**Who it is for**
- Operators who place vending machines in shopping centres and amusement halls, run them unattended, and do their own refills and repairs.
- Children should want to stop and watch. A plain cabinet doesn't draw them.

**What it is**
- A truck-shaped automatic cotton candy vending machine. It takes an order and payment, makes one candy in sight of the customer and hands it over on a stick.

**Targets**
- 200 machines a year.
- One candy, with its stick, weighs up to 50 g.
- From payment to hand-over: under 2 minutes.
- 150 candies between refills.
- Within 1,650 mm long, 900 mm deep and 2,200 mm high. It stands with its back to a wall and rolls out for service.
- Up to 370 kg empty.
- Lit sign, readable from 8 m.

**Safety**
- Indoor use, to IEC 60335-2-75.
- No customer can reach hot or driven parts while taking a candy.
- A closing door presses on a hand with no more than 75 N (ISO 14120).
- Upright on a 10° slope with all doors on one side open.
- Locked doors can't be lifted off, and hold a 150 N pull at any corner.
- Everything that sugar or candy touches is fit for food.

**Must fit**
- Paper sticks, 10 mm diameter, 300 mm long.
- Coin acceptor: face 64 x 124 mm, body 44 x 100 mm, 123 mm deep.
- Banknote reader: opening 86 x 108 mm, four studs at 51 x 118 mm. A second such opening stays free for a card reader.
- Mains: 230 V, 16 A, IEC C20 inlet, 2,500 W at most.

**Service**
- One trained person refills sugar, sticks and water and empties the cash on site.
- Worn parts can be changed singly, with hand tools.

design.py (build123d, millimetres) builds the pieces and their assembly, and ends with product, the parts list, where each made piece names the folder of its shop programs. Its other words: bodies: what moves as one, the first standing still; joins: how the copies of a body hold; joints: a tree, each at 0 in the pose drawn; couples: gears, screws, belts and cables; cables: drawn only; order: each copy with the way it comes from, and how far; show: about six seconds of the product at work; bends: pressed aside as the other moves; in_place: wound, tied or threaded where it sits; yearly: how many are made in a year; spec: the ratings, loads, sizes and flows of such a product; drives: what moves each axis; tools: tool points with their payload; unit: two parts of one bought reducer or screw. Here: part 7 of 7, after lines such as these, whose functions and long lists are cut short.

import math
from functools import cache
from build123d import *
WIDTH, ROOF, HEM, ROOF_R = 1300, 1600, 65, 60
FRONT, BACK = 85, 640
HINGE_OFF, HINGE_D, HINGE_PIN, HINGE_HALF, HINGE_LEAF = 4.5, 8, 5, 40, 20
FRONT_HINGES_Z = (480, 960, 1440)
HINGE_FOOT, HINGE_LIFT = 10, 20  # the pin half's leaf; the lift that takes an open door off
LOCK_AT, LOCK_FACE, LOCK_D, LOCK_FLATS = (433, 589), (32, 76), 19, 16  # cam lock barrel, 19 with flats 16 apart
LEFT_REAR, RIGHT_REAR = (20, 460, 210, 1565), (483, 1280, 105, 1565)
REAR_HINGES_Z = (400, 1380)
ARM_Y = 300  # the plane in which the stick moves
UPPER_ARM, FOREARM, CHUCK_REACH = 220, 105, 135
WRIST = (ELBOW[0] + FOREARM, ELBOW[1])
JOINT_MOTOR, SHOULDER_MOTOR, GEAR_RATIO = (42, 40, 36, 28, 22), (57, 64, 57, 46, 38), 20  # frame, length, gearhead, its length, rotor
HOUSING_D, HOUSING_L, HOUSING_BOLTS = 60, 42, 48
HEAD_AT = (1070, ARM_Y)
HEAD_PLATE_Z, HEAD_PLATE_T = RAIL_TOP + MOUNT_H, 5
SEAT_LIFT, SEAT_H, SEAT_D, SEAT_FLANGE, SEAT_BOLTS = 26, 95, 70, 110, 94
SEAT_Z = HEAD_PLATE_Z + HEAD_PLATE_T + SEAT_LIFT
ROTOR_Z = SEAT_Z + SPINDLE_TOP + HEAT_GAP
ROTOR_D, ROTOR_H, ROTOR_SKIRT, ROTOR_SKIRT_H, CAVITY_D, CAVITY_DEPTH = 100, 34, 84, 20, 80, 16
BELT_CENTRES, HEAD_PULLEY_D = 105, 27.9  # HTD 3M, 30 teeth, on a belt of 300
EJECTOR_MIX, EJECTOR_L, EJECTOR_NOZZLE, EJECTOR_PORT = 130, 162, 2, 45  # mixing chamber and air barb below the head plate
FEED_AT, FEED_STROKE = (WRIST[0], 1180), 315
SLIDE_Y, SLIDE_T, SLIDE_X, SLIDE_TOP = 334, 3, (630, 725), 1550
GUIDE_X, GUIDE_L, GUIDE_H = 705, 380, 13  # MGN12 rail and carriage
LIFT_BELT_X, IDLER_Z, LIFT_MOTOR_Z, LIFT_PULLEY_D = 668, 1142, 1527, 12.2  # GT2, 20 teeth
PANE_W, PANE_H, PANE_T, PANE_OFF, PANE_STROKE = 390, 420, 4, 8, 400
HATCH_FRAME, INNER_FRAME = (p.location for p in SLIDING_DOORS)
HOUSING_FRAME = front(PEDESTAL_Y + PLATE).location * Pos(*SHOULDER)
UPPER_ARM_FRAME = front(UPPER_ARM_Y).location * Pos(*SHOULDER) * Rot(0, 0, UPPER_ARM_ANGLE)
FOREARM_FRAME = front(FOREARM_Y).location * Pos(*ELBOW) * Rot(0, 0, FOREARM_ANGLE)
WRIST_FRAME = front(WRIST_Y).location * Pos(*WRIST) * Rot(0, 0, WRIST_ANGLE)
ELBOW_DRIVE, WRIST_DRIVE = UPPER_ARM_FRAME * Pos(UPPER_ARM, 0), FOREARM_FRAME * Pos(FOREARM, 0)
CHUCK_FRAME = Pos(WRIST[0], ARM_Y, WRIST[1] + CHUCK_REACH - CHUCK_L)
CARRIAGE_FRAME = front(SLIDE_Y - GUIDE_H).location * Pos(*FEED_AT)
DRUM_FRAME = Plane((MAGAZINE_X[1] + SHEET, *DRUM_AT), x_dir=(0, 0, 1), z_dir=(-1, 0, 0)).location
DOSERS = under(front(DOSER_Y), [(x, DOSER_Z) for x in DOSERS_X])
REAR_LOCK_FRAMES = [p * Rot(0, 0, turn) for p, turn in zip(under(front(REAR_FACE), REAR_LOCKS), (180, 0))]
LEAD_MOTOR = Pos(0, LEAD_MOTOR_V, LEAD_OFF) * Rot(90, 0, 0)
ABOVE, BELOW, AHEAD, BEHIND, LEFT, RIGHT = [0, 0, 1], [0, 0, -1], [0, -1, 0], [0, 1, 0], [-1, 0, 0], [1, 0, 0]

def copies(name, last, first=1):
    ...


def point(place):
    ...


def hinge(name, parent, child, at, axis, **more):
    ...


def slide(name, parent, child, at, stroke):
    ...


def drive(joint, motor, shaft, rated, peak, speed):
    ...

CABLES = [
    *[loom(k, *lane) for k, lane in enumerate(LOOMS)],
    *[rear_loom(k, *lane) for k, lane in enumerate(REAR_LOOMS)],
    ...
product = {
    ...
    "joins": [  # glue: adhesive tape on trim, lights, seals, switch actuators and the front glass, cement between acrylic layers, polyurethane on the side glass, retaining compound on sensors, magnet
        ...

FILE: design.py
        ["Joint home switch-1", "Upper link-1", "glue"], ["Joint home switch-2", "Forearm link-1", "glue"], *[[copy, "Doser rack-1", "press"] for copy in copies("Barrier nut", 4)],
        ["Trough side-1", "Trough-1", "weld"], ["Trough side-2", "Trough-1", "weld"], ["Trough spigot-1", "Trough-1", "weld"], ["Lift home switch-1", "Slide plate-1", "glue"],
        ["Swivel home switch-1", "Carriage plate-1", "glue"], ["Clip insert-1", "Stick clip-1", "press"], ["Magazine floor-1", "Left magazine end-1", "weld"],
        ["Magazine back-1", "Left magazine end-1", "weld"], ["Magazine floor-1", "Right magazine end-1", "weld"], ["Magazine back-1", "Right magazine end-1", "weld"],
        ["Drum index switch-1", "Drum bearing-1", "glue"], *[[copy, "Inner pane-1", "press"] for copy in copies("Pane insert", 8, first=5)],
        *[[copy, "Electrical box-1", "press"] for copy in copies("Board standoff", 9)], ["Box earth stud-1", "Electrical box-1", "press"], ["Breaker-1", "DIN rail-1", "snap"],
        ["Contactor-1", "DIN rail-1", "snap"], ["Terminal block-1", "DIN rail-1", "snap"], ["Clean water tank-1", "Floor-1", "rests"], ["Waste water tank-1", "Floor-1", "rests"],
        ["Pink corner-1", "Pink door-1", "weld"], *[[copy, "Pink door-1", "weld"] for copy in copies("Pink door socket", 3)],
        *[[copy, "Pink door-1", "press"] for copy in copies("Pink door stud", 18)], ["Glass gasket-1", "Pink door-1", "glue"], ["Front glass-1", "Glass gasket-1", "glue"],
        ["Awning back-1", "Awning-1", "weld"], ["Awning end-1", "Awning-1", "weld"], ["Awning end-2", "Awning-1", "weld"], ["Screen light-1", "Pink door-1", "glue"],
        ["Window light-1", "Pink door-1", "glue"], ["Badge backing-1", "Pink door-1", "glue"], ["Badge-1", "Badge backing-1", "glue"], ["Badge lamp-1", "Pink door-1", "glue"], ["Blue corner-1", "Blue door-1", "weld"],
        *[[copy, "Blue door-1", "weld"] for copy in copies("Blue door socket", 3)], *[[copy, "Blue door-1", "press"] for copy in copies("Hatch channel stud", 6)],
        ["Hatch motor stud-1", "Blue door-1", "press"], ["Hatch motor stud-2", "Blue door-1", "press"], *[[copy, "Pane-1", "press"] for copy in copies("Pane insert", 4)],
        ["Oval face-1", "Oval bezel-1", "glue"], ["Oval lamp-1", "Blue door-1", "glue"], ["Oval bezel-1", "Blue door-1", "glue"], ["Hanger-1", "Blue door-1", "glue"],
        ["Door light-1", "Blue door-1", "glue"], ["Hatch light-1", "Blue door-1", "glue"], ["Cowl-1", "Left rear door-1", "weld"],
        ["Left rear socket-1", "Left rear door-1", "weld"], ["Left rear socket-2", "Left rear door-1", "weld"],
        ["Left rear stiffener-1", "Left rear door-1", "weld"], ["Left rear stiffener-2", "Left rear door-1", "weld"], ["Cowl-2", "Right rear door-1", "weld"],
        ["Right rear socket-1", "Right rear door-1", "weld"], ["Right rear socket-2", "Right rear door-1", "weld"],
        ["Right rear stiffener-1", "Right rear door-1", "weld"], ["Right rear stiffener-2", "Right rear door-1", "weld"], ["Sign lamp-1", "Sign board-1", "glue"],
        ["Upper backing-1", "Upper light-1", "glue"], ["Lower backing-1", "Lower light-1", "glue"], ["Big C-1", "Upper backing-1", "glue"], ["Pink O-1", "Upper backing-1", "glue"],
        ["Yellow T-1", "Upper backing-1", "glue"], ["White T-1", "Upper backing-1", "glue"], ["White O-1", "Upper backing-1", "glue"], ["Big N-1", "Upper backing-1", "glue"],
        ["Small C-1", "Lower backing-1", "glue"], ["Small A-1", "Lower backing-1", "glue"], ["Small N-1", "Lower backing-1", "glue"], ["Small D-1", "Lower backing-1", "glue"],
        ["Small Y-1", "Lower backing-1", "glue"], ["Mascot backing-1", "Mascot light-1", "glue"], ["Mascot-1", "Mascot backing-1", "glue"], ["Motif backing-1", "Motif light-1", "glue"],
        ["Motif-1", "Motif backing-1", "glue"], ["Sign flower backing-1", "Sign flower light-1", "glue"], ["Sign flower-1", "Sign flower backing-1", "glue"], ["Stay nut-1", "Sign stay-1", "press"],
        ["Stay nut-2", "Sign stay-2", "press"],
        *[[copy, "Front frame-1", "press"] for copy in copies("Anti-lift nut", 4)], *[[copy, "Back wall-1", "press"] for copy in copies("Anti-lift nut", 6, first=5)],
        ["Coin chute-1", "Front frame-1", "weld"], ["Inlet cover-1", "Back wall-1", "weld"], ["Inlet grommet-1", "Inlet cover-1", "snap"],
        *[[copy, "Right shell-1", "press"] for copy in copies("Side standoff", 8)],
        ["Front seal-1", "Front frame-1", "glue"], ["Left rear seal-1", "Back wall-1", "glue"], ["Right rear seal-1", "Back wall-1", "glue"],
        *[[copy, f"{door} door-1", "glue"] for copy, door in zip(copies("Door actuator", 4), ("Blue", "Pink", "Left rear", "Right rear"))],
        ["Reveal-1", "Pink door-1", "weld"], ["Reveal-2", "Pink door-1", "weld"], ["Reveal-1", "Reveal-2", "weld"], ["Door post-1", "Blue door-1", "weld"], ["Hatch sill-1", "Blue door-1", "weld"],
        *[[copy, "Pink door-1", "press"] for copy in copies("Lead bush", 5, first=4)], ["Lead bush-6", "Reveal-1", "press"], *[[copy, "Blue door-1", "press"] for copy in copies("Lead bush", 9, first=7)],
        ["Hand guard-1", "Blue door-1", "glue"], ["Hand guard-2", "Blue door-1", "glue"], ["Soft edge-1", "Pane-1", "glue"], ["Pane actuator-1", "Pane-1", "glue"], ["Pane actuator-2", "Inner pane-1", "glue"],
        ["Duct-1", "Chamber liner-1", "weld"], ["Duct collar-1", "Duct-1", "weld"], ["Fan seal-1", "Fan-2", "glue"], ["Filter nut-1", "Hood-1", "press"], ["Filter nut-2", "Hood-1", "press"],
        *[[f"{figure} light-1", "Sign frame-1", "glue"] for figure in ("Upper", "Lower", "Mascot", "Motif", "Sign flower")], ["Mirror light-1", "Front cheek-1", "glue"],
        *[[f"Headlamp {layer}-{k}", f"Headlamp base-{k}", "glue"] for layer in ("light", "rim") for k in (1, 2)], *[[copy, "Sign frame-1", "press"] for copy in copies("Lead bush", 14, first=10)],
        ["Lead bush-1", "Cab-1", "press"], ["Lead bush-2", "Cab-1", "press"], ["Lead bush-3", "Front cheek-1", "press"],
        *[[copy, "DIN rail-2", "snap"] for copy in ("Safety relay-1", "Relay module-1", "Fuse block-1")],
    ],
    "bends": [["Front seal-1", "Blue door-1"], ["Front seal-1", "Pink door-1"], ["Left rear seal-1", "Left rear door-1"], ["Right rear seal-1", "Right rear door-1"]],  # by the hinge side of an opening door
    "joints": [
        # Each arm joint's range is the controller's; the cabinet is narrower than their reach, so the taught paths move them together
        hinge("shoulder", "frame", "upper arm", point(UPPER_ARM_FRAME), AHEAD, range=[0, 210], after={"inner door": PANE_STROKE}),  # no interlock: it winds and shapes with that door shut, but from 160 on the upper link swings through the doorway
        hinge("elbow", "upper arm", "forearm", point(FOREARM_FRAME), AHEAD, range=[-180, 80]),
        hinge("wrist", "forearm", "wrist", point(WRIST_FRAME), AHEAD, range=[-200, 20]),
        hinge("shoulder rotor", "frame", "shoulder rotor", point(HOUSING_FRAME * Pos(0, 0, -HOUSING_L - 60)), AHEAD),
        hinge("elbow rotor", "upper arm", "elbow rotor", point(ELBOW_DRIVE * Pos(0, 0, -40)), AHEAD),
        hinge("wrist rotor", "forearm", "wrist rotor", point(WRIST_DRIVE * Pos(0, 0, -40)), AHEAD),
        hinge("spin", "wrist", "chuck", point(CHUCK_FRAME), ABOVE),
        hinge("head", "frame", "head", (*HEAD_AT, SEAT_Z + SEAT_H / 2), ABOVE),
        hinge("head motor", "frame", "head motor", (HEAD_AT[0], HEAD_AT[1] + BELT_CENTRES, HEAD_PLATE_Z), ABOVE),
        *[hinge(f"doser {k}", "frame", f"doser {k}", point(doser), BEHIND) for k, doser in enumerate(DOSERS, 1)],
        hinge("stick drum", "frame", "stick drum", point(DRUM_FRAME), LEFT),
        slide("stick lift", "frame", "stick lift", (GUIDE_X, SLIDE_Y - 6, FEED_AT[1]), FEED_STROKE),
        hinge("lift pulley", "frame", "lift pulley", (LIFT_BELT_X, SLIDE_Y, LIFT_MOTOR_Z), AHEAD),
        hinge("lift idler", "frame", "lift idler", (LIFT_BELT_X, SLIDE_Y - 5, IDLER_Z), AHEAD),
        hinge("stick swivel", "stick lift", "stick swivel", point(CARRIAGE_FRAME), BEHIND, range=[0, 90], after={"stick lift": FEED_STROKE}),
        slide("inner door", "frame", "inner door", point(INNER_FRAME * Pos(0, PANE_H / 2, PANE_OFF)), PANE_STROKE),
        hinge("inner door screw", "frame", "inner door screw", point(INNER_FRAME * LEAD_MOTOR), ABOVE),
        hinge("blue door", "frame", "blue door", (HINGE_OFF, FRONT - HINGE_OFF, FRONT_HINGES_Z[1]), BELOW, range=[0, 90], after={"door lock": 90}, holds_by="hand"),
        hinge("door lock", "blue door", "door lock", (LOCK_AT[0], 0, LOCK_AT[1]), BEHIND, range=[0, 90], holds_by=["Door lock-1", "Door lock plug-1"]),
        slide("hatch", "blue door", "hatch", point(HATCH_FRAME * Pos(0, PANE_H / 2, PANE_OFF)), PANE_STROKE),
        hinge("hatch screw", "blue door", "hatch screw", point(HATCH_FRAME * LEAD_MOTOR), ABOVE),
        hinge("pink door", "frame", "pink door", (WIDTH - HINGE_OFF, FRONT - HINGE_OFF, FRONT_HINGES_Z[1]), ABOVE, range=[0, 90], after={"door lock": 90, "blue door": 90}, holds_by="hand"),
        hinge("left rear door", "frame", "left rear door", (LEFT_REAR[0] + HINGE_OFF, BACK + HINGE_OFF, REAR_HINGES_Z[0]), ABOVE, range=[0, 90], after={"left rear lock": 90}, holds_by="hand"),
        hinge("left rear lock", "left rear door", "left rear lock", point(REAR_LOCK_FRAMES[0]), BEHIND, range=[0, 90], holds_by=["Rear lock-1", "Rear lock plug-1"]),
        hinge("right rear door", "frame", "right rear door", (RIGHT_REAR[1] - HINGE_OFF, BACK + HINGE_OFF, REAR_HINGES_Z[0]), BELOW, range=[0, 90], after={"right rear lock": 90}, holds_by="hand"),
        hinge("right rear lock", "right rear door", "right rear lock", point(REAR_LOCK_FRAMES[1]), AHEAD, range=[0, 90], holds_by=["Rear lock-2", "Rear lock plug-2"]),
    ],
    "couples": [
        {"follows": "shoulder rotor", "drive": "shoulder", "ratio": GEAR_RATIO, "between": ["Shoulder motor rotor-1", "Shoulder motor shaft-1"], "unit": True},
        {"follows": "elbow rotor", "drive": "elbow", "ratio": GEAR_RATIO, "between": ["Joint motor rotor-1", "Joint motor shaft-1"], "unit": True},
        {"follows": "wrist rotor", "drive": "wrist", "ratio": GEAR_RATIO, "between": ["Joint motor rotor-2", "Joint motor shaft-2"], "unit": True},
        {"follows": "head motor", "drive": "head", "between": ["Motor pulley-1", "Spindle pulley-1"], "belt": "Head belt-1"},
        {"follows": "lift pulley", "drive": "stick lift", "ratio": 9, "between": ["Lift pulley-1", "Belt clamp-1"], "belt": "Lift belt-1"},  # 40 mm a turn; the open belt's ends meet in the clamp, and it is drawn endless
        {"follows": "lift idler", "drive": "lift pulley", "between": ["Idler-1", "Lift pulley-1"], "belt": "Lift belt-1"},
        {"follows": "hatch screw", "drive": "hatch", "ratio": -45, "between": ["Lead screw-1", "Lead nut-1"], "unit": True},  # 8 mm a turn
        {"follows": "inner door screw", "drive": "inner door", "ratio": -45, "between": ["Lead screw-2", "Lead nut-2"], "unit": True},
    ],
    "drives": [  # steppers are rated at half their holding torque, times the gearing
        drive("shoulder", "Shoulder motor-1", "Shoulder motor rotor-1", 10, 18, 60),
        drive("elbow", "Joint motor-1", "Joint motor rotor-1", 3.2, 5, 90),
        drive("wrist", "Joint motor-2", "Joint motor rotor-2", 3.2, 5, 90),
        drive("spin", "Spin motor-1", "Spin motor shaft-1", 0.06, 0.12, 3600),
        drive("head", "Head motor-1", "Head motor shaft-1", 0.45, 1, 24000),
        *[drive(f"doser {k}", f"Doser motor-{k}", f"Doser motor shaft-{k}", 0.8, 1.5, 360) for k in (1, 2, 3, 4)],
        drive("stick drum", "Drum motor-1", "Drum motor shaft-1", 1, 1.5, 180),
        drive("stick lift", "Lift motor-1", "Lift motor shaft-1", 30, 60, 100),
        drive("stick swivel", "Swivel motor-1", "Swivel motor shaft-1", 0.06, 0.12, 90),
        drive("hatch", "Door motor-1", "Lead screw-1", 30, 65, 100),
        drive("inner door", "Door motor-2", "Lead screw-2", 45, 90, 100),
    ],
    "tools": [{"on": "Chuck-1", "at": [WRIST[0], ARM_Y, WRIST[1] + CHUCK_REACH], "payload_kg": 0.05}],
    "cables": CABLES,
    "order": [
        {"put": ["Long tube-1"]},
        {"put": copies("Cross tube", 6), "from": BEHIND, "travel": 30},
        {"put": ["Long tube-2"], "from": BEHIND, "travel": 20},
        {"put": copies("Castor pad", 4), "from": BELOW, "travel": 20},
        {"group": "floor", "steps": [
            {"put": ["Floor-1"]},
            {"put": copies("Floor nut", 10), "from": BELOW, "travel": 10},
        ]},
        {"put": ["@floor"], "from": ABOVE, "travel": 20},
        {"group": "partition", "steps": [
            {"put": ["Partition-1"]},
            {"put": copies("Inner channel stud", 6), "from": RIGHT, "travel": 32},
            {"put": ["Inner motor stud-1", "Inner motor stud-2"], "from": RIGHT, "travel": 20},
        ]},
        {"put": ["@partition"], "from": ABOVE, "travel": 20},
        {"put": ["Head wall-1"], "from": ABOVE, "travel": 1490},
        {"put": ["Head rail-1", "Head rail-2"], "from": RIGHT, "travel": 390},
        {"put": ["Chamber liner-1"], "from": ABOVE, "travel": 1170},
        {"put": ["Duct-1"], "from": BEHIND, "travel": 210},
        {"put": ["Duct collar-1"], "from": BEHIND, "travel": 160},
        {"put": ["Pedestal-1"], "from": ABOVE, "travel": 1170},
        {"put": ["Bay liner-1"], "from": LEFT, "travel": 510},
        {"group": "left shelf", "steps": [
            {"put": ["Left shelf-1"]},
            {"put": ["Shelf nut-1", "Shelf nut-2"], "from": BELOW, "travel": 10},
        ]},
        {"put": ["@left shelf"], "from": LEFT, "travel": 510},
        {"group": "right shelf", "steps": [
            {"put": ["Right shelf-1"]},
            {"put": copies("Shelf nut", 18, first=3), "from": BELOW, "travel": 10},
            {"put": copies("Shelf nut", 28, first=19), "from": ABOVE, "travel": 10},
            {"put": ["Stick sensor nut-1"], "from": ABOVE, "travel": 10},
        ]},
        {"put": ["@right shelf"], "from": RIGHT, "travel": 810},
        {"group": "front frame", "steps": [
            {"put": ["Front frame-1"]},
            {"put": copies("Anti-lift nut", 4), "from": BEHIND, "travel": 10},
            {"put": ["Coin chute-1"], "from": BEHIND, "travel": 20},
        ]},
        {"put": ["@front frame"], "from": AHEAD, "travel": 160},
        {"group": "left shell", "steps": [
            {"put": ["Left shell-1"]},
            {"put": copies("Roof nut", 3), "from": BELOW, "travel": 10},
        ]},
        {"put": ["@left shell"], "from": LEFT, "travel": 510},
        {"group": "right shell", "steps": [
            {"put": ["Right shell-1"]},
            {"put": copies("Roof nut", 6, first=4), "from": BELOW, "travel": 10},
            {"put": copies("Side standoff", 8), "from": RIGHT, "travel": 20},
        ]},
        {"put": ["@right shell"], "from": RIGHT, "travel": 810},
        {"put": ["Lead grommet-1"], "from": ABOVE, "travel": 20},
        {"put": ["Lead grommet-2"], "from": ABOVE, "travel": 20},
        {"put": ["Lead grommet-3"], "from": LEFT, "travel": 20},
        {"put": ["Lead grommet-4", "Lead grommet-5"], "from": AHEAD, "travel": 20},
        {"group": "back wall", "steps": [
            {"put": ["Back wall-1"]},
            {"put": ["Inlet nut-1", "Inlet nut-2"], "from": AHEAD, "travel": 10},
            {"put": copies("Anti-lift nut", 6, first=5), "from": AHEAD, "travel": 10},
            {"put": ["Inlet cover-1"], "from": AHEAD, "travel": 20},
            {"put": ["Cabinet earth stud-1"], "from": BEHIND, "travel": 22},
            {"put": ["Cabinet earth terminal-1"], "from": AHEAD, "travel": 50},
            {"put": ["Earth washer-1"], "from": AHEAD, "travel": 50},
            {"put": ["Earth nut-1"], "from": AHEAD, "travel": 20},
        ]},
        {"put": ["@back wall"], "from": BEHIND, "travel": 60},
        {"put": copies("Blue door pin", 3), "from": AHEAD, "travel": 90},
        {"put": copies("Pink door pin", 3), "from": AHEAD, "travel": 90},
        {"put": ["Left rear pin-1", "Left rear pin-2"], "from": BEHIND, "travel": 20},
        {"put": ["Right rear pin-1", "Right rear pin-2"], "from": BEHIND, "travel": 20},
        {"put": ["Inlet grommet-1"], "path": [[0, -20, 0], [0, 0, 100], [0, 100, 0]]},
        {"put": ["Front seal-1"], "from": AHEAD, "travel": 100},
        {"put": ["Left rear seal-1", "Right rear seal-1"], "from": BEHIND, "travel": 20},
        {"put": ["Castor fork-1", "Castor wheel-1"], "from": BELOW, "travel": 30},
        {"put": ["Castor fork-2", "Castor wheel-2"], "from": BELOW, "travel": 30},
        {"put": ["Castor fork-3", "Castor wheel-3"], "from": BELOW, "travel": 30},
        {"put": ["Castor fork-4", "Castor wheel-4"], "from": BELOW, "travel": 30},
        {"put": copies("Castor screw", 16), "from": BELOW, "travel": 22},
        {"put": ["Door switch-1", "Door switch-2"], "from": AHEAD, "travel": 120},
        {"put": ["Door switch nut-1", "Door switch nut-2"], "from": AHEAD, "travel": 90},
        {"put": ["Door switch nut-3"], "path": [[0, 35, 0], [-30, 0, 0], [0, 580, 0]]},
        {"put": ["Door switch nut-4"], "from": BEHIND, "travel": 610},
        {"put": ["Door switch-3", "Door switch-4"], "from": BEHIND, "travel": 50},
        {"put": ["Door switch nut-5", "Door switch nut-6"], "from": BEHIND, "travel": 20},
        {"put": ["Door switch nut-7", "Door switch nut-8"], "from": AHEAD, "travel": 650},
        {"group": "blue skirt", "steps": [
            {"put": ["Blue skirt-1"]},
            {"put": ["Blue neck-1"], "from": ABOVE, "travel": 20},
            {"put": ["Neck grommet-1"], "from": BEHIND, "travel": 20},
            {"put": ["Skirt grommet-1"], "from": AHEAD, "travel": 20},
            {"put": ["Skirt grommet-3"], "from": ABOVE, "travel": 50},
            {"put": ["Back mirror-1"], "from": AHEAD, "travel": 20},
            {"put": ["Wheel drum-1"], "from": AHEAD, "travel": 20},
            {"put": copies("Wheel screw", 3), "from": BEHIND, "travel": 25},
            {"put": ["Wheel light-1"], "from": AHEAD, "travel": 30},
            {"put": ["Half mirror-1"], "from": AHEAD, "travel": 20},
            {"put": copies("Rim screw", 4), "from": AHEAD, "travel": 25},
            {"put": ["Wheel arch-1"], "from": AHEAD, "travel": 30},
            {"put": ["Blue waist light-1"], "from": ABOVE, "travel": 30},
        ]},
        {"put": ["@blue skirt"], "from": AHEAD, "travel": 90},
        {"group": "pink skirt", "steps": [
            {"put": ["Pink skirt-1"]},
            {"put": ["Pink neck-1"], "from": ABOVE, "travel": 20},
            {"put": ["Neck grommet-2"], "from": BEHIND, "travel": 20},
            {"put": ["Skirt grommet-2"], "from": AHEAD, "travel": 20},
            {"put": ["Skirt grommet-4"], "from": ABOVE, "travel": 50},
            {"put": ["Back mirror-2"], "from": AHEAD, "travel": 20},
            {"put": ["Wheel drum-2"], "from": AHEAD, "travel": 20},
            {"put": copies("Wheel screw", 6, first=4), "from": BEHIND, "travel": 25},
            {"put": ["Wheel light-2"], "from": AHEAD, "travel": 30},
            {"put": ["Half mirror-2"], "from": AHEAD, "travel": 20},
            {"put": copies("Rim screw", 8, first=5), "from": AHEAD, "travel": 25},
            {"put": ["Wheel arch-2"], "from": AHEAD, "travel": 30},
            {"put": ["Pink waist light-1"], "from": ABOVE, "travel": 30},
        ]},
        {"put": ["@pink skirt"], "from": AHEAD, "travel": 150},
        {"put": ["Panel screw-1", "Panel screw-2"], "path": [[0, 25, 0], [60, 0, 100], [0, 590, 0]]},
        {"put": ["Panel screw-3", "Panel screw-4"], "path": [[0, 25, 0], [-70, 0, 100], [0, 590, 0]]},
        {"put": ["Panel screw-5", "Panel screw-6"], "path": [[0, 25, 0], [30, 0, 100], [0, 590, 0]]},
        {"put": ["Panel screw-7", "Panel screw-8"], "path": [[0, 25, 0], [-60, 0, 100], [0, 590, 0]]},
        {"group": "nose", "steps": [
            {"put": ["Cab-1"]},
            {"put": ["Front cheek-1"], "from": AHEAD, "travel": 40},
            {"put": ["Rear cheek-1"], "from": BEHIND, "travel": 40},
            {"put": ["Nose neck-1"], "from": BELOW, "travel": 20},
            {"put": ["Bumper-1"], "from": BELOW, "travel": 20},
            {"put": ["Lead bush-1", "Lead bush-2"], "from": RIGHT, "travel": 150},
            {"put": ["Lead bush-3"], "path": [[0, 30, 0], [120, 0, 0]]},
            {"put": ["Windscreen-1"], "from": RIGHT, "travel": 60},
            {"put": ["Side diffuser-1"], "path": [[0, 30, 0], [120, 0, 0]]},
            {"put": ["Grille mesh-1"], "from": RIGHT, "travel": 150},
            {"put": ["Grille-1"], "from": LEFT, "travel": 20},
            {"put": ["Grille bolt-1", "Grille bolt-2"], "from": LEFT, "travel": 28},
            {"put": ["Grille nut-1", "Grille nut-2"], "from": RIGHT, "travel": 20},
            {"put": ["Number plate-1"], "from": LEFT, "travel": 30},
            {"put": ["Nose waist light-1"], "from": LEFT, "travel": 30},
            {"put": ["Headlamp base-1", "Headlamp base-2"], "from": LEFT, "travel": 30},
            {"put": ["Headlamp body-1", "Headlamp body-2", *copies("Headlamp light", 2), *copies("Headlamp rim", 2)], "from": LEFT, "travel": 30},
            {"put": ["Headlamp ring-1", "Headlamp ring-2"], "from": LEFT, "travel": 30},
            {"put": ["Bonnet diffuser-1", "Bonnet diffuser-2"], "from": [-0.53, 0, 0.848], "travel": 30},
            {"put": ["Bonnet mask-1", "Bonnet mask-2"], "from": [-0.53, 0, 0.848], "travel": 30},
            {"put": ["Handrail-1"], "from": [-0.53, 0, 0.848], "travel": 30},
            {"put": ["Backer-1"], "path": [[10.6, 0, -16.96], [0, -40, 0], [130, 0, 0]]},
            {"put": ["Backer-2"], "path": [[10.6, 0, -16.96], [0, 40, 0], [130, 0, 0]]},
            {"put": ["Handrail screw-1", "Handrail screw-2"], "from": [0.53, 0, -0.848], "travel": 28},
            {"put": ["Windscreen light-1"], "from": [-0.999, 0, 0.051], "travel": 30},
            {"put": ["Emblem base-1"], "from": [-0.999, 0, 0.051], "travel": 30},
            {"put": ["Emblem backing-1"], "from": [-0.999, 0, 0.051], "travel": 30},
            {"put": ["Emblem-1"], "from": [-0.999, 0, 0.051], "travel": 30},
            {"put": ["Mirror light-1"], "from": AHEAD, "travel": 30},
            {"put": ["Mirror backing-1"], "from": AHEAD, "travel": 30},
            {"put": ["Mock mirror-1"], "from": AHEAD, "travel": 30},
            {"put": ["Mirror stalk-1"], "from": AHEAD, "travel": 30},
            {"put": ["Nose lamp-1"], "from": RIGHT, "travel": 150},
            {"put": ["Nose lamp-2"], "from": RIGHT, "travel": 150},
            {"put": ["Nose lamp-3"], "path": [[0, 30, 0], [80, 0, 0]]},
            {"put": ["Nose lamp-4"], "path": [[15.9, 0, -25.44], [120, 0, 0]]},
            {"put": ["Nose lamp-5"], "path": [[15.9, 0, -25.44], [120, 0, 0]]},
            {"put": ["Nose lamp-6"], "from": RIGHT, "travel": 50},
            {"put": ["Nose lamp-7"], "from": RIGHT, "travel": 30},
        ]},
        {"put": ["@nose"], "from": LEFT, "travel": 20},
        {"put": ["Panel screw-9", "Panel screw-10", "Panel screw-14", "Panel screw-15"], "path": [[25, 0, 0], [0, 0, 100], [35, 0, 0], [0, 540, 0]]},
        {"put": copies("Panel screw", 13, first=11), "path": [[60, 0, 0], [0, -190, 0]]},
        {"put": copies("Panel screw", 18, first=16), "path": [[60, 0, 0], [0, 70, 0]]},
        {"put": ["Water pump-2"], "path": [[0, 0, 15], [0, 250, 0]]},
        {"put": ["Water pump-1", "Atomiser-1", "Air pump-1"], "path": [[0, 0, 15], [0, 190, 0]]},
        {"put": copies("Floor screw", 8), "from": ABOVE, "travel": 20},
        {"put": copies("Rubber mount", 4), "path": [[0, 0, 180], [0, -540, 0]]},
        {"put": copies("Mount nut", 4), "from": BELOW, "travel": 20},
        {"group": "head", "steps": [
            {"put": ["Head plate-1"]},
            {"put": ["Head earth stud-1"], "from": BELOW, "travel": 22},
            {"put": ["Head earth terminal-1"], "from": ABOVE, "travel": 20},
            {"put": ["Earth washer-2"], "from": ABOVE, "travel": 20},
            {"put": ["Earth nut-2"], "from": ABOVE, "travel": 20},
            {"put": ["Head motor-1", "Head motor shaft-1"], "from": BELOW, "travel": 40},
            {"put": copies("Head motor screw", 4), "from": ABOVE, "travel": 24},
            {"put": ["Motor pulley-1"], "from": ABOVE, "travel": 30},
            {"put": ["Motor pulley screw-1"], "from": BEHIND, "travel": 30},
            {"put": copies("Seat spacer", 4), "from": ABOVE, "travel": 40},
            {"group": "spindle", "steps": [
                {"put": ["Spindle-1"]},
                {"put": ["Head bearing inner ring-2", "Head bearing outer ring-2"], "from": BELOW, "travel": 120},
                {"put": ["Head seat-1"], "from": BELOW, "travel": 130},
                {"put": ["Wave washer-1"], "from": BELOW, "travel": 50},
                {"put": ["Head bearing inner ring-1", "Head bearing outer ring-1"], "from": BELOW, "travel": 50},
                {"put": ["Spindle pulley-1"], "from": BELOW, "travel": 40},
                {"put": ["Spindle pulley screw-1"], "from": BEHIND, "travel": 30},
            ]},
            {"put": ["@spindle"], "from": ABOVE, "travel": 40},
            {"put": copies("Seat screw", 4), "from": ABOVE, "travel": 52},
            {"put": ["Head belt-1"], "in_place": "wound"},
            {"put": ["Belt guard-1"], "from": ABOVE, "travel": 150},
            {"put": ["Guard screw-1", "Guard screw-2"], "from": ABOVE, "travel": 18},
            {"group": "ejector", "steps": [
                {"put": ["Ejector-1"]},
                {"put": ["Feed pipe-1"], "from": ABOVE, "travel": 20},
            ]},
            {"put": ["@ejector"], "from": BELOW, "travel": 260},
            {"put": ["Guard screw-3", "Guard screw-4"], "from": BELOW, "travel": 18},
            {"group": "heater", "steps": [
                {"put": ["Heater-1"]},
                {"put": ["Pyrometer-1"], "from": BELOW, "travel": 20},
            ]},
            {"put": ["@heater"], "from": ABOVE, "travel": 70},
            {"put": copies("Heater screw", 3), "from": ABOVE, "travel": 22},
            {"put": copies("Heat spacer", 4), "from": ABOVE, "travel": 40},
            {"group": "rotor", "steps": [
                {"put": ["Rotor-1"]},
                {"put": ["Fan ring-1"], "from": BELOW, "travel": 40},
                {"put": ["Feed collar-1"], "from": ABOVE, "travel": 40},
            ]},
            {"put": ["@rotor"], "from": ABOVE, "travel": 40},
            {"put": copies("Rotor screw", 4), "from": ABOVE, "travel": 42},
            {"put": ["Rotor cover-1"], "from": ABOVE, "travel": 20},
            {"put": copies("Cover bolt", 24), "from": ABOVE, "travel": 25},
        ]},
        {"put": ["@head"], "path": [[0, 0, 300], [0, -550, 0]]},
        {"put": copies("Mount nut", 8, first=5), "from": ABOVE, "travel": 20},
        {"put": ["Deck-1"], "path": [[0, 0, 10], [-10, 0, 0], [0, 0, 90], [-40, 0, 0], [0, -590, 0]]},
        {"put": copies("Deck screw", 5), "from": ABOVE, "travel": 21},
        {"put": ["Deck cover-1"], "path": [[-30, 0, 0], [0, -570, 0]]},
        {"put": ["Deck screw-6", "Deck screw-7"], "from": LEFT, "travel": 21},
        {"put": ["Side glass-1"], "path": [[-60, 0, 0], [0, -570, 0]]},
                {"put": ["Side gasket-1"], "path": [[-60, 0, 0], [0, -570, 0]]},
        {"put": ["Side frame-1"], "path": [[-60, 0, 0], [0, 0, -12], [0, -590, 0]]},
        {"put": copies("Side frame screw", 8), "path": [[-60, 0, 0], [0, 0, -8], [0, -590, 0]]},
        {"put": copies("Rim spacer", 4), "path": [[0, 0, 20], [0, -470, 0]]},
        {"group": "basin", "steps": [
            {"put": ["Basin-1"]},
            {"put": ["Basin ring-1"], "from": ABOVE, "travel": 110},
            {"put": ["Drain fitting-1"], "from": BELOW, "travel": 20},
            {"put": ["Fitting seal-1", "Fitting seal-2"], "from": ABOVE, "travel": 110},
            {"put": ["Mist nozzle-1", "Wash jet-1"], "from": ABOVE, "travel": 140},
            {"put": ["Fitting nut-1", "Fitting nut-2"], "from": BELOW, "travel": 20},
        ]},
        {"put": ["@basin"], "path": [[0, 0, 140], [0, -510, 0]]},
        {"put": copies("Basin screw", 4), "from": ABOVE, "travel": 34},
        {"group": "shoulder drive", "steps": [
            {"put": ["Shoulder shaft-1"]},
            {"put": ["Shoulder bearing inner ring-2", "Shoulder bearing outer ring-2"], "from": AHEAD, "travel": 80},
            {"put": ["Shoulder housing-1"], "from": AHEAD, "travel": 80},
            {"put": ["Shoulder bearing inner ring-1", "Shoulder bearing outer ring-1"], "from": AHEAD, "travel": 50},
            {"put": ["Circlip-1"], "from": AHEAD, "travel": 40},
            {"group": "shoulder motor", "steps": [
                {"put": ["Shoulder motor-1", "Shoulder motor shaft-1", "Shoulder motor rotor-1"]},
                {"put": ["Shoulder key-1"], "from": [0.5, 0, -0.866], "travel": 50},
            ]},
            {"put": ["@shoulder motor"], "from": BEHIND, "travel": 40},
            {"put": ["Shoulder key-2"], "from": [0.5, 0, -0.866], "travel": 50},
            {"put": ["Shoulder shaft screw-1"], "from": [0.866, 0, 0.5], "travel": 30},
        ]},
        {"put": ["@shoulder drive"], "from": BEHIND, "travel": 330},
        {"put": ["Shoulder plate-1"], "path": [[0, -40, 0], [50, 0, 0], [0, -430, 0]]},
        {"put": copies("Shoulder screw", 4), "path": [[0, -67, 0], [60, 0, 0], [0, -480, 0]]},
        {"put": ["Shoulder home switch-1"], "from": AHEAD, "travel": 440},
        {"put": ["Arm grommet-1"], "path": [[20, 0, 0], [0, -550, 0]]},
        {"group": "arm", "steps": [
            {"group": "upper arm", "steps": [
                {"put": ["Upper link-1"]},
                {"put": ["Home magnet-1"], "from": BEHIND, "travel": 20},
                {"put": ["Joint motor-1", "Joint motor shaft-1", "Joint motor rotor-1"], "from": BEHIND, "travel": 40},
                {"put": copies("Gearbox screw", 4), "from": AHEAD, "travel": 25},
                {"put": ["Joint key-1"], "path": [[10, 0, 0], [0, -30, 0]]},
                {"put": ["Joint home switch-1"], "from": AHEAD, "travel": 60},
                {"put": ["Motor cover-1"], "from": BEHIND, "travel": 80},
                {"put": ["Motor cover screw-1", "Motor cover screw-2"], "from": AHEAD, "travel": 30},
                {"put": ["Shoulder cap-1"], "from": AHEAD, "travel": 40},
                {"put": ["Shoulder cap screw-1", "Shoulder cap screw-2"], "from": AHEAD, "travel": 28},
            ]},
            {"put": ["@upper arm"]},
            {"group": "forearm", "steps": [
                {"put": ["Forearm link-1"]},
                {"put": ["Home magnet-2"], "from": BEHIND, "travel": 20},
                {"put": ["Joint motor-2", "Joint motor shaft-2", "Joint motor rotor-2"], "from": BEHIND, "travel": 40},
                {"put": copies("Gearbox screw", 8, first=5), "from": AHEAD, "travel": 25},
                {"put": ["Joint key-2"], "path": [[0, 0, 10], [0, -30, 0]]},
                {"put": ["Joint home switch-2"], "from": AHEAD, "travel": 60},
                {"put": ["Motor cover-2"], "from": BEHIND, "travel": 80},
                {"put": ["Motor cover screw-3", "Motor cover screw-4"], "from": AHEAD, "travel": 30},
                {"put": ["Pivot cap-1"], "from": AHEAD, "travel": 40},
                {"put": ["Cap screw-1", "Cap screw-2"], "from": AHEAD, "travel": 30},
            ]},
            {"put": ["@forearm"], "from": AHEAD, "travel": 130},
            {"put": ["Cap set screw-1"], "from": ABOVE, "travel": 30},
            {"group": "spin unit", "steps": [
                {"put": ["Wrist link-1"]},
                {"put": ["Home magnet-3"], "from": BEHIND, "travel": 20},
                {"put": ["Spin plate-1"], "from": ABOVE, "travel": 20},
                {"put": ["Spin plate screw-1", "Spin plate screw-2"], "from": ABOVE, "travel": 22},
                {"put": ["Spin motor-1", "Spin motor shaft-1"], "path": [[0, 0, -26], [0, -60, 0]]},
                {"put": copies("Spin motor screw", 4), "from": ABOVE, "travel": 20},
                {"put": ["Spin cover-1"], "from": AHEAD, "travel": 60},
                {"put": ["Motor cover screw-5", "Motor cover screw-6"], "from": BEHIND, "travel": 28},
                {"put": ["Pivot cap-2"], "from": AHEAD, "travel": 70},
                {"put": ["Cap screw-3", "Cap screw-4"], "from": AHEAD, "travel": 30},
                {"group": "chuck", "steps": [
                    {"put": ["Chuck-1"]},
                    {"put": ["Chuck ring-1"], "from": ABOVE, "travel": 40},
                    {"put": ["Chuck ring-2"], "from": ABOVE, "travel": 40},
                ]},
                {"put": ["@chuck"], "from": ABOVE, "travel": 30},
                {"put": ["Chuck screw-1"], "from": BEHIND, "travel": 30},
            ]},
            {"put": ["@spin unit"], "from": AHEAD, "travel": 30},
            {"put": ["Cap set screw-2"], "from": LEFT, "travel": 30},
        ]},
        {"put": ["@arm"], "path": [[0, -25, 0], [50, 0, 50], [0, -510, 0]]},
        {"put": ["Shoulder cap set screw-1"], "from": [0.866, 0, 0.5], "travel": 30},
        {"put": ["Elbow pad-1"], "path": [[0, -100, 0], [0, 0, 50], [0, -320, 0]]},
        {"group": "hood", "steps": [
            {"put": ["Hood-1"]},
            {"put": ["Filter nut-1", "Filter nut-2"], "from": ABOVE, "travel": 10},
            {"put": ["Floss filter-1"], "from": BELOW, "travel": 20},
            {"put": ["Filter screw-1", "Filter screw-2"], "from": BELOW, "travel": 22},
        ]},
        {"put": ["@hood"], "path": [[-20, 0, -20], [0, -590, 0]]},
        {"put": copies("Ceiling screw", 4), "path": [[0, 0, -80], [-20, 0, -60], [0, -570, 0]]},
        {"put": ["Chamber lamp-1"], "path": [[0, 0, -20], [0, -530, 0]]},
        {"put": ["Ceiling screw-5", "Ceiling screw-6"], "from": BELOW, "travel": 20},
        {"put": ["Stick sensor-1"], "path": [[0, 0, -20], [0, -380, 0]]},
        {"put": ["Stick sensor screw-1"], "from": BELOW, "travel": 24},
        {"group": "shaper", "steps": [
            {"put": ["Blade bracket-1"]},
            {"put": ["Blade-1"], "from": AHEAD, "travel": 60},
            {"put": ["Blade screw-1", "Blade screw-2"], "from": AHEAD, "travel": 22},
            {"put": ["Shaper nut-1", "Shaper nut-2"], "from": BEHIND, "travel": 20},
            {"put": ["Wheel washer-1"], "from": AHEAD, "travel": 30},
            {"put": ["Petal wheel-1"], "from": AHEAD, "travel": 50},
            {"put": ["Wheel spacer-1"], "from": AHEAD, "travel": 40},
            {"put": ["Petal wheel-2"], "from": AHEAD, "travel": 70},
            {"put": ["Petal screw-1"], "from": LEFT, "travel": 52},
            {"put": ["Shaper nut-3"], "from": RIGHT, "travel": 20},
        ]},
        {"put": ["@shaper"], "path": [[0, 0, -20], [0, -390, 0]]},
        {"put": ["Ceiling screw-7", "Ceiling screw-8"], "path": [[0, 0, -30], [80, 0, 0], [0, -390, 0]]},
        {"group": "dosers", "steps": [
            {"put": ["Doser rack-1"]},
            {"put": copies("Barrier nut", 4), "from": AHEAD, "travel": 10},
            {"put": ["Doser motor-1", "Doser motor shaft-1"], "from": AHEAD, "travel": 40},
            {"put": ["Doser motor-2", "Doser motor shaft-2"], "from": AHEAD, "travel": 110},
            {"put": ["Doser motor-3", "Doser motor shaft-3"], "from": AHEAD, "travel": 110},
            {"put": ["Doser motor-4", "Doser motor shaft-4"], "from": AHEAD, "travel": 110},
            {"put": copies("Doser motor screw", 16), "from": BEHIND, "travel": 20},
            {"put": copies("Coupling", 4), "from": BEHIND, "travel": 40},
            {"put": copies("Coupling screw", 4), "from": ABOVE, "travel": 30},
            {"put": copies("Light barrier", 4), "from": ABOVE, "travel": 50},
            {"put": copies("Barrier screw", 4), "from": BEHIND, "travel": 20},
        ]},
        {"put": ["@dosers"], "path": [[0, 0, 30], [0, -490, 0]]},
        {"put": ["Doser screw-1", "Doser screw-2"], "from": ABOVE, "travel": 20},
        {"put": ["Sugar box-1", "Sugar screw-1"], "from": BEHIND, "travel": 240},
        {"put": ["Sugar box-2", "Sugar screw-2"], "from": BEHIND, "travel": 240},
        {"put": ["Sugar box-3", "Sugar screw-3"], "from": BEHIND, "travel": 240},
        {"put": ["Sugar box-4", "Sugar screw-4"], "from": BEHIND, "travel": 240},
        {"put": copies("Doser screw", 6, first=3), "from": ABOVE, "travel": 20},
        {"group": "trough", "steps": [
            {"put": ["Trough-1"]},
            {"put": ["Trough side-1"], "from": AHEAD, "travel": 20},
            {"put": ["Trough side-2"], "from": BEHIND, "travel": 20},
            {"put": ["Trough spigot-1"], "from": BELOW, "travel": 20},
        ]},
        {"put": ["@trough"], "path": [[0, 0, -12], [-20, 0, 0], [0, 100, 0]]},
        {"put": ["Doser screw-7", "Doser screw-8"], "from": BELOW, "travel": 20},
        {"put": ["Cradle-1", "Cradle-2"], "path": [[0, 0, 30], [0, -380, 0]]},
        {"put": copies("Feeder screw", 4), "path": [[0, 0, 40], [0, -380, 0]]},
        {"group": "stick slide", "steps": [
            {"put": ["Slide plate-1"]},
            {"put": ["Guide rail-1", "Guide carriage-1"], "from": AHEAD, "travel": 20},
            {"put": copies("Rail screw", 6), "from": AHEAD, "travel": 20},
            {"put": ["Lift motor-1", "Lift motor shaft-1"], "from": BEHIND, "travel": 80},
            {"put": copies("Small motor screw", 4), "from": AHEAD, "travel": 18},
            {"put": ["Lift pulley-1"], "from": AHEAD, "travel": 30},
            {"put": ["Lift pulley screw-1"], "from": ABOVE, "travel": 30},
            {"put": ["Idler sleeve-1", "Idler-1"], "from": AHEAD, "travel": 30},
            {"put": ["Idler screw-1"], "from": AHEAD, "travel": 28},
            {"put": ["Lift belt-1"], "in_place": "wound"},
            {"put": ["Lift home switch-1"], "from": BEHIND, "travel": 70},
            {"group": "stick carriage", "steps": [
                {"put": ["Carriage plate-1"]},
                {"put": ["Lift magnet-1"], "from": BEHIND, "travel": 20},
                {"put": ["Swivel home switch-1"], "from": BEHIND, "travel": 30},
                {"put": ["Belt clamp-1"], "from": BEHIND, "travel": 30},
                {"put": ["Belt clamp screw-1", "Belt clamp screw-2"], "from": AHEAD, "travel": 25},
                {"put": ["Swivel motor-1", "Swivel motor shaft-1"], "from": BEHIND, "travel": 50},
                {"put": copies("Small motor screw", 8, first=5), "from": AHEAD, "travel": 18},
                {"put": ["Stick clip-1"], "from": AHEAD, "travel": 30},
                {"put": ["Clip insert-1"], "from": ABOVE, "travel": 15},
                {"put": ["Clip screw-1"], "from": ABOVE, "travel": 30},
            ]},
            {"put": ["@stick carriage"], "from": AHEAD, "travel": 50},
            {"put": copies("Carriage screw", 4), "from": AHEAD, "travel": 18},
        ]},
        {"put": ["@stick slide"], "path": [[0, 0, 23], [-20, 0, 0], [0, -450, 0]]},
        {"put": ["Feeder screw-5", "Feeder screw-6"], "from": ABOVE, "travel": 20},

        {"group": "magazine", "steps": [
            {"put": ["Left magazine end-1"]},
            {"put": ["Magazine floor-1", "Magazine back-1"], "from": RIGHT, "travel": 20},
            {"put": ["Right magazine end-1"], "from": RIGHT, "travel": 20},
            {"put": ["Drum motor-1", "Drum motor shaft-1"], "from": RIGHT, "travel": 60},
            {"put": copies("Small motor screw", 12, first=9), "from": LEFT, "travel": 18},
            {"put": ["Drum-1"], "from": LEFT, "travel": 340},
            {"put": ["Drum screw-1"], "from": BEHIND, "travel": 30},
            {"put": ["Drum bearing-1"], "from": LEFT, "travel": 40},
            {"put": ["Drum bearing screw-1", "Drum bearing screw-2"], "from": LEFT, "travel": 21},
            {"put": ["Drum index switch-1"], "from": LEFT, "travel": 40},
        ]},
        {"put": ["@magazine"], "path": [[0, -20, 0], [0, 0, 30], [0, -350, 0]]},
        {"put": copies("Feeder screw", 10, first=7), "path": [[0, 0, 40], [0, -270, 0]]},
        {"group": "inner door pane", "steps": [
            {"put": ["Inner pane-1"]},
            {"put": copies("Pane insert", 8, first=5), "from": LEFT, "travel": 15},
            {"put": ["Pane actuator-2"], "from": LEFT, "travel": 15},
            {"put": ["Channel-3", "Channel-4"], "from": ABOVE, "travel": 440},
            {"put": copies("End stop screw", 8, first=5), "from": LEFT, "travel": 25},
        ]},
        {"put": ["@inner door pane"], "path": [[-22, 0, 0], [0, -580, 0]]},
        {"put": copies("Stud nut", 12, first=7), "from": LEFT, "travel": 20},
        {"group": "inner door drive", "steps": [
            {"put": ["Door motor-2", "Lead screw-2", "Lead nut-2"]},
            {"put": ["Motor bracket-2"], "from": BELOW, "travel": 500},
            {"put": copies("Small motor screw", 20, first=17), "from": BELOW, "travel": 20},
            {"put": ["Lift angle-2"], "from": BELOW, "travel": 30},
            {"put": ["Lead nut screw-3", "Lead nut screw-4"], "from": BELOW, "travel": 20},
        ]},
        {"put": ["@inner door drive"], "path": [[-16, 0, 0], [0, -550, 0]]},
        {"put": ["Stud nut-15", "Stud nut-16"], "from": LEFT, "travel": 20},
        {"put": copies("Pane screw", 8, first=5), "from": LEFT, "travel": 20},
        {"put": ["Limit switch-3", "Limit switch-4"], "path": [[-25, 0, 0], [0, -180, 0]]},
        {"put": ["Limit switch screw-3", "Limit switch screw-4"], "from": LEFT, "travel": 30},
        {"put": ["Pane switch-2"], "path": [[-60, 0, 0], [0, -580, 0]]},
        {"put": ["Limit switch screw-6"], "from": LEFT, "travel": 30},
        {"group": "electrical box", "steps": [
            {"put": ["Electrical box-1"]},
            {"put": copies("Board standoff", 9), "from": BEHIND, "travel": 20},
            {"put": ["Box earth stud-1"], "from": BEHIND, "travel": 22},
            {"put": ["Box earth terminal-1"], "from": AHEAD, "travel": 20},
            {"put": ["Earth washer-3"], "from": AHEAD, "travel": 20},
            {"put": ["Earth nut-3"], "from": AHEAD, "travel": 20},
            {"put": ["Motion board-1"], "from": AHEAD, "travel": 140},
            {"put": copies("Board screw", 9), "from": AHEAD, "travel": 18},
            {"put": ["Light supply-1"], "path": [[0, -60, 0], [12, 0, 0], [0, -80, 0]]},
            {"put": ["Head drive-1", "Heater driver-1", "Drive supply-1"], "from": AHEAD, "travel": 140},
            {"put": ["DIN rail-1"], "from": AHEAD, "travel": 150},
            {"put": copies("Box screw", 8), "from": AHEAD, "travel": 21},
            {"put": ["Box screw-9", "Box screw-10"], "from": AHEAD, "travel": 21},
            {"put": ["Breaker-1"], "from": AHEAD, "travel": 150},
            {"put": ["Contactor-1"], "from": AHEAD, "travel": 150},
            {"put": ["Terminal block-1"], "from": AHEAD, "travel": 150},
        ]},
        {"put": ["@electrical box"], "path": [[20, 0, 24], [0, -550, 0]]},
        {"put": copies("Box screw", 16, first=13), "from": BELOW, "travel": 21},
        {"put": ["DIN rail-2"], "from": BEHIND, "travel": 190},
        {"put": ["Box screw-11", "Box screw-12"], "from": BEHIND, "travel": 21},
        {"put": ["Safety relay-1", "Relay module-1", "Fuse block-1"], "from": BEHIND, "travel": 190},
        {"group": "box cover", "steps": [
            {"put": ["Box cover-1"]},
            {"put": ["Stop button-1"], "from": AHEAD, "travel": 60},
            {"put": ["Stop button nut-1"], "from": BEHIND, "travel": 60},
            {"put": ["Box fan-1"], "from": BEHIND, "travel": 60},
            {"put": copies("Box fan screw", 4), "from": AHEAD, "travel": 25},
        ]},
        {"put": ["@box cover"], "path": [[0, -60, 0], [20, 0, 24], [0, -460, 0]]},
        {"put": copies("Box screw", 20, first=17), "path": [[0, -21, 0], [20, 0, 0], [0, -430, 0]]},
        {"put": ["Speaker-1"], "path": [[0, 0, 30], [0, -300, 0]]},
        {"put": ["Speaker screw-1", "Speaker screw-2"], "path": [[0, 0, 50], [0, -270, 0]]},
        {"put": ["Mains inlet-1"], "from": BEHIND, "travel": 50},
        {"put": ["Inlet screw-1", "Inlet screw-2"], "from": BEHIND, "travel": 20},
        {"put": ["Cash box-1"], "path": [[0, 80, 0], [0, 0, 130], [0, 490, 0]]},
        {"put": ["Floor screw-9", "Floor screw-10"], "path": [[0, 0, 170], [0, 480, 0]]},
        {"put": ["Clean water tank-1", "Waste water tank-1"], "path": [[0, 0, 10], [0, 550, 0]]},
        {"put": ["Paper stick-1"], "path": [[0, 0, 45], [0, -370, 0]]},
        {"group": "pink door", "steps": [
            {"put": ["Pink door-1"]},
            {"put": ["Pink corner-1"], "from": BEHIND, "travel": 90},
            {"put": ["Reveal-1"], "from": BEHIND, "travel": 90},
            {"put": ["Reveal-2"], "from": BEHIND, "travel": 90},
            {"put": copies("Pink door socket", 3), "from": BEHIND, "travel": 30},
            {"put": copies("Pink door stud", 18), "from": AHEAD, "travel": 20},
            {"put": ["Lead bush-4", "Lead bush-5", "Door actuator-2"], "from": BEHIND, "travel": 100},
            {"put": ["Lead bush-6"], "path": [[0, 0, 10], [0, 90, 0]]},
            {"put": ["Glass gasket-1"], "from": BEHIND, "travel": 100},
            {"put": ["Front glass-1"], "from": BEHIND, "travel": 90},
            {"put": ["Glass clamp-1", "Glass clamp-2"], "from": BEHIND, "travel": 100},
            {"put": ["Touchscreen-1", "Blank plate-1", "Note acceptor-1"], "from": BEHIND, "travel": 100},
            {"put": copies("Stud nut", 34, first=17), "from": BEHIND, "travel": 20},
            {"group": "awning", "steps": [
                {"put": ["Awning-1"]},
                {"put": ["Awning back-1"], "from": BELOW, "travel": 90},
                {"put": ["Awning end-1"], "from": LEFT, "travel": 20},
                {"put": ["Awning end-2"], "from": RIGHT, "travel": 20},
            ]},
            {"put": ["@awning"], "from": AHEAD, "travel": 50},
            {"put": copies("Awning screw", 3), "from": BEHIND, "travel": 21},
            {"put": ["Screen light-1"], "from": AHEAD, "travel": 30},
            {"put": ["Window light-1"], "from": AHEAD, "travel": 30},
            {"put": ["Badge backing-1"], "from": AHEAD, "travel": 30},
            {"put": ["Badge-1"], "from": AHEAD, "travel": 30},
            {"put": ["Badge lamp-1"], "from": BEHIND, "travel": 30},
        ]},
        {"put": ["@pink door"], "path": [[0, 0, HINGE_LIFT], [0, -210, 0]]},
        {"group": "blue door", "steps": [
            {"put": ["Blue door-1"]},
            {"put": ["Blue corner-1"], "from": BEHIND, "travel": 90},
            {"put": ["Door post-1"], "from": BEHIND, "travel": 90},
            {"put": ["Hatch sill-1"], "from": BEHIND, "travel": 90},
            {"put": copies("Blue door socket", 3), "from": BEHIND, "travel": 30},
            {"put": copies("Hatch channel stud", 6), "from": AHEAD, "travel": 32},
            {"put": ["Hatch motor stud-1", "Hatch motor stud-2"], "from": AHEAD, "travel": 20},
            {"put": [*copies("Lead bush", 9, first=7), "Hand guard-1", "Hand guard-2", "Door actuator-1"], "from": BEHIND, "travel": 100},
            {"group": "hatch pane", "steps": [
                {"put": ["Pane-1"]},
                {"put": copies("Pane insert", 4), "from": BEHIND, "travel": 15},
                {"put": ["Pane actuator-1"], "from": BEHIND, "travel": 15},
                {"put": ["Soft edge-1"], "from": BELOW, "travel": 20},
                {"put": ["Channel-1", "Channel-2"], "from": ABOVE, "travel": 440},
                {"put": copies("End stop screw", 4), "from": BEHIND, "travel": 25},
            ]},
            {"put": ["@hatch pane"], "path": [[0, 30, 0], [0, 0, 10], [0, 70, 0]]},
            {"put": copies("Stud nut", 6), "from": BEHIND, "travel": 20},
            {"group": "hatch drive", "steps": [
                {"put": ["Door motor-1", "Lead screw-1", "Lead nut-1"]},
                {"put": ["Motor bracket-1"], "from": BELOW, "travel": 500},
                {"put": copies("Small motor screw", 16, first=13), "from": BELOW, "travel": 20},
                {"put": ["Lift angle-1"], "from": BELOW, "travel": 30},
                {"put": ["Lead nut screw-1", "Lead nut screw-2"], "from": BELOW, "travel": 20},
            ]},
            {"put": ["@hatch drive"], "from": BEHIND, "travel": 100},
            {"put": ["Stud nut-13", "Stud nut-14"], "from": BEHIND, "travel": 20},
            {"put": copies("Pane screw", 4), "from": BEHIND, "travel": 20},
            {"put": ["Limit switch-1", "Limit switch-2", "Pane switch-1"], "from": BEHIND, "travel": 80},
            {"put": ["Limit switch screw-1", "Limit switch screw-2", "Limit switch screw-5"], "from": BEHIND, "travel": 30},
            {"put": ["Coin acceptor-1"], "from": AHEAD, "travel": 140},
            {"put": copies("Coin acceptor screw", 4), "from": AHEAD, "travel": 21},
            {"put": ["Door lock-1", "Door lock plug-1"], "from": AHEAD, "travel": 120},
            {"put": ["Door lock nut-1"], "from": BEHIND, "travel": 120},
            {"put": ["Front cam-1"], "from": BEHIND, "travel": 30},
            {"put": ["Cam washer-1"], "from": BEHIND, "travel": 30},
            {"put": ["Cam screw-1"], "from": BEHIND, "travel": 20},
            {"group": "oval light", "steps": [
                {"put": ["Oval bezel-1"]},
                {"put": ["Oval face-1"], "from": BEHIND, "travel": 60},
            ]},
            {"put": ["Oval lamp-1"], "from": AHEAD, "travel": 30},
            {"put": ["@oval light"], "from": AHEAD, "travel": 70},
            {"put": ["Hanger-1"], "from": AHEAD, "travel": 30},
            {"put": ["Door light-1"], "from": AHEAD, "travel": 30},
            {"put": ["Hatch light-1"], "from": AHEAD, "travel": 30},
        ]},
        {"put": ["@blue door"], "path": [[0, 0, HINGE_LIFT], [-12, 0, 0], [0, -190, 0]]},
        {"put": copies("Anti-lift bolt", 4), "from": BEHIND, "travel": 42},
        {"group": "left rear door", "steps": [
            {"put": ["Left rear door-1"]},
            {"put": ["Cowl-1"], "from": BEHIND, "travel": 20},
            {"put": ["Left rear socket-1", "Left rear socket-2"], "from": AHEAD, "travel": 30},
            {"put": ["Left rear stiffener-1", "Left rear stiffener-2"], "from": AHEAD, "travel": 40},
            {"put": ["Fan-1", "Door actuator-3"], "from": AHEAD, "travel": 40},
            {"put": copies("Fan screw", 4), "from": AHEAD, "travel": 45},
            {"put": ["Rear lock-1", "Rear lock plug-1"], "from": BEHIND, "travel": 120},
            {"put": ["Door lock nut-2"], "from": AHEAD, "travel": 50},
            {"put": ["Rear cam-1"], "from": AHEAD, "travel": 20},
            {"put": ["Cam washer-2"], "from": AHEAD, "travel": 20},
            {"put": ["Cam screw-2"], "from": AHEAD, "travel": 20},
        ]},
        {"put": ["@left rear door"], "path": [[0, 0, HINGE_LIFT], [-12, 0, 0], [0, 30, 0]]},
        {"group": "right rear door", "steps": [
            {"put": ["Right rear door-1"]},
            {"put": ["Cowl-2"], "from": BEHIND, "travel": 20},
            {"put": ["Right rear socket-1", "Right rear socket-2"], "from": AHEAD, "travel": 30},
            {"put": ["Right rear stiffener-1", "Right rear stiffener-2"], "from": AHEAD, "travel": 40},
            {"put": ["Fan-2", "Door actuator-4"], "from": AHEAD, "travel": 40},
            {"put": copies("Fan screw", 8, first=5), "from": AHEAD, "travel": 45},
            {"put": ["Fan seal-1"], "from": AHEAD, "travel": 20},
            {"put": ["Rear lock-2", "Rear lock plug-2"], "from": BEHIND, "travel": 120},
            {"put": ["Door lock nut-3"], "from": AHEAD, "travel": 50},
            {"put": ["Rear cam-2"], "from": AHEAD, "travel": 20},
            {"put": ["Cam washer-3"], "from": AHEAD, "travel": 20},
            {"put": ["Cam screw-3"], "from": AHEAD, "travel": 20},
        ]},
        {"put": ["@right rear door"], "path": [[0, 0, HINGE_LIFT], [12, 0, 0], [0, 130, 0]]},
        {"put": copies("Anti-lift bolt", 6, first=5), "from": AHEAD, "travel": 42},  # through the service openings, with the hung doors swung open
        {"group": "sign", "steps": [
            {"put": ["Sign frame-1"]},
            {"put": copies("Lead bush", 14, first=10), "from": BEHIND, "travel": 50},
            {"put": ["Sign board-1"], "from": BEHIND, "travel": 50},
            {"put": copies("Sign board screw", 7), "from": AHEAD, "travel": 21},
            {"put": ["Sign lamp-1"], "from": BEHIND, "travel": 30},
            {"put": ["Upper light-1"], "from": AHEAD, "travel": 30},
            {"put": ["Upper backing-1"], "from": AHEAD, "travel": 30},
            {"put": ["Lower light-1"], "from": AHEAD, "travel": 30},
            {"put": ["Lower backing-1"], "from": AHEAD, "travel": 30},
            {"put": ["Big C-1", "Pink O-1", "Yellow T-1", "White T-1", "White O-1", "Big N-1"], "from": AHEAD, "travel": 30},
            {"put": ["Small C-1", "Small A-1", "Small N-1", "Small D-1", "Small Y-1"], "from": AHEAD, "travel": 30},
            {"put": ["Mascot light-1"], "from": AHEAD, "travel": 30},
            {"put": ["Mascot backing-1"], "from": AHEAD, "travel": 30},
            {"put": ["Mascot-1"], "from": AHEAD, "travel": 30},
            {"put": ["Motif light-1"], "from": AHEAD, "travel": 30},
            {"put": ["Motif backing-1"], "from": AHEAD, "travel": 30},
            {"put": ["Motif-1"], "from": AHEAD, "travel": 30},
            {"put": ["Sign flower light-1"], "from": AHEAD, "travel": 30},
            {"put": ["Sign flower backing-1"], "from": AHEAD, "travel": 30},
            {"put": ["Sign flower-1"], "from": AHEAD, "travel": 30},
        ]},
        {"put": ["@sign"], "from": ABOVE, "travel": 20},
        {"put": copies("Sign screw", 4), "from": ABOVE, "travel": 20},
        {"put": ["Sign stay-1", "Sign stay-2"], "from": BEHIND, "travel": 650},
        {"put": ["Stay nut-1", "Stay nut-2"], "from": BEHIND, "travel": 10},
        {"put": ["Sign screw-5", "Sign screw-6"], "from": AHEAD, "travel": 20},
        {"put": ["Sign screw-7", "Sign screw-8"], "from": ABOVE, "travel": 20},
    ],
    "show": [
        {"light": True, "move": {"stick drum": 360, "stick lift": FEED_STROKE}, "seconds": 0.5},  # a stick is singled out and lifted
        {"move": {"stick swivel": 90, "head": 360}, "seconds": 0.3},
        {"move": {"stick lift": 0, "head": 1080}, "seconds": 0.4},
        {"move": {"shoulder": 29, "elbow": 35, "wrist": -154, "head": 2160, "doser 1": 240, "doser 2": 240}, "seconds": 0.9},  # over the basin
        {"move": {"spin": 1080, "head": 4320, "doser 3": 240, "doser 4": 240}, "seconds": 1, "steady": True},
        {"move": {"shoulder": 55, "elbow": 60, "wrist": -178, "spin": 1440, "head": 5040}, "seconds": 0.7},  # petals at the blade
        {"move": {"shoulder": 20, "elbow": 50, "wrist": -100, "inner door": PANE_STROKE}, "seconds": 0.7},
        {"move": {"shoulder": 0, "elbow": 80, "wrist": -26}, "seconds": 0.9},  # the candy is in the pick-up bay, the arm in the chamber with its elbow on the pad
        {"move": {"inner door": 0}, "seconds": 0.6},  # it shuts over the stick before the hatch may open
        {"move": {"hatch": PANE_STROKE}, "seconds": 0.7},
    ],
    "spec": {
        "grams": 330000,
        "volts": 230,
        "watts": 2500,
        # 31 L/min pass the nozzle, 18 m/s in the feed pipe. A doser moves one tooth each half second, so 0.6 g/s of air lift 0.8 g/s of sugar, whose grains fall at 4 m/s
        "flows": [{"of": "air", "bar": 0.2, "in": [*HEAD_AT, HEAD_PLATE_Z - EJECTOR_L + 2], "out": [*HEAD_AT, ROTOR_Z + ROTOR_H - 8], "bore": EJECTOR_NOZZLE}],
        "hot": {"Rotor-1": 180, "Heater-1": 100},  # the induction coil heats the rotor, and stays cooler itself
    },
}
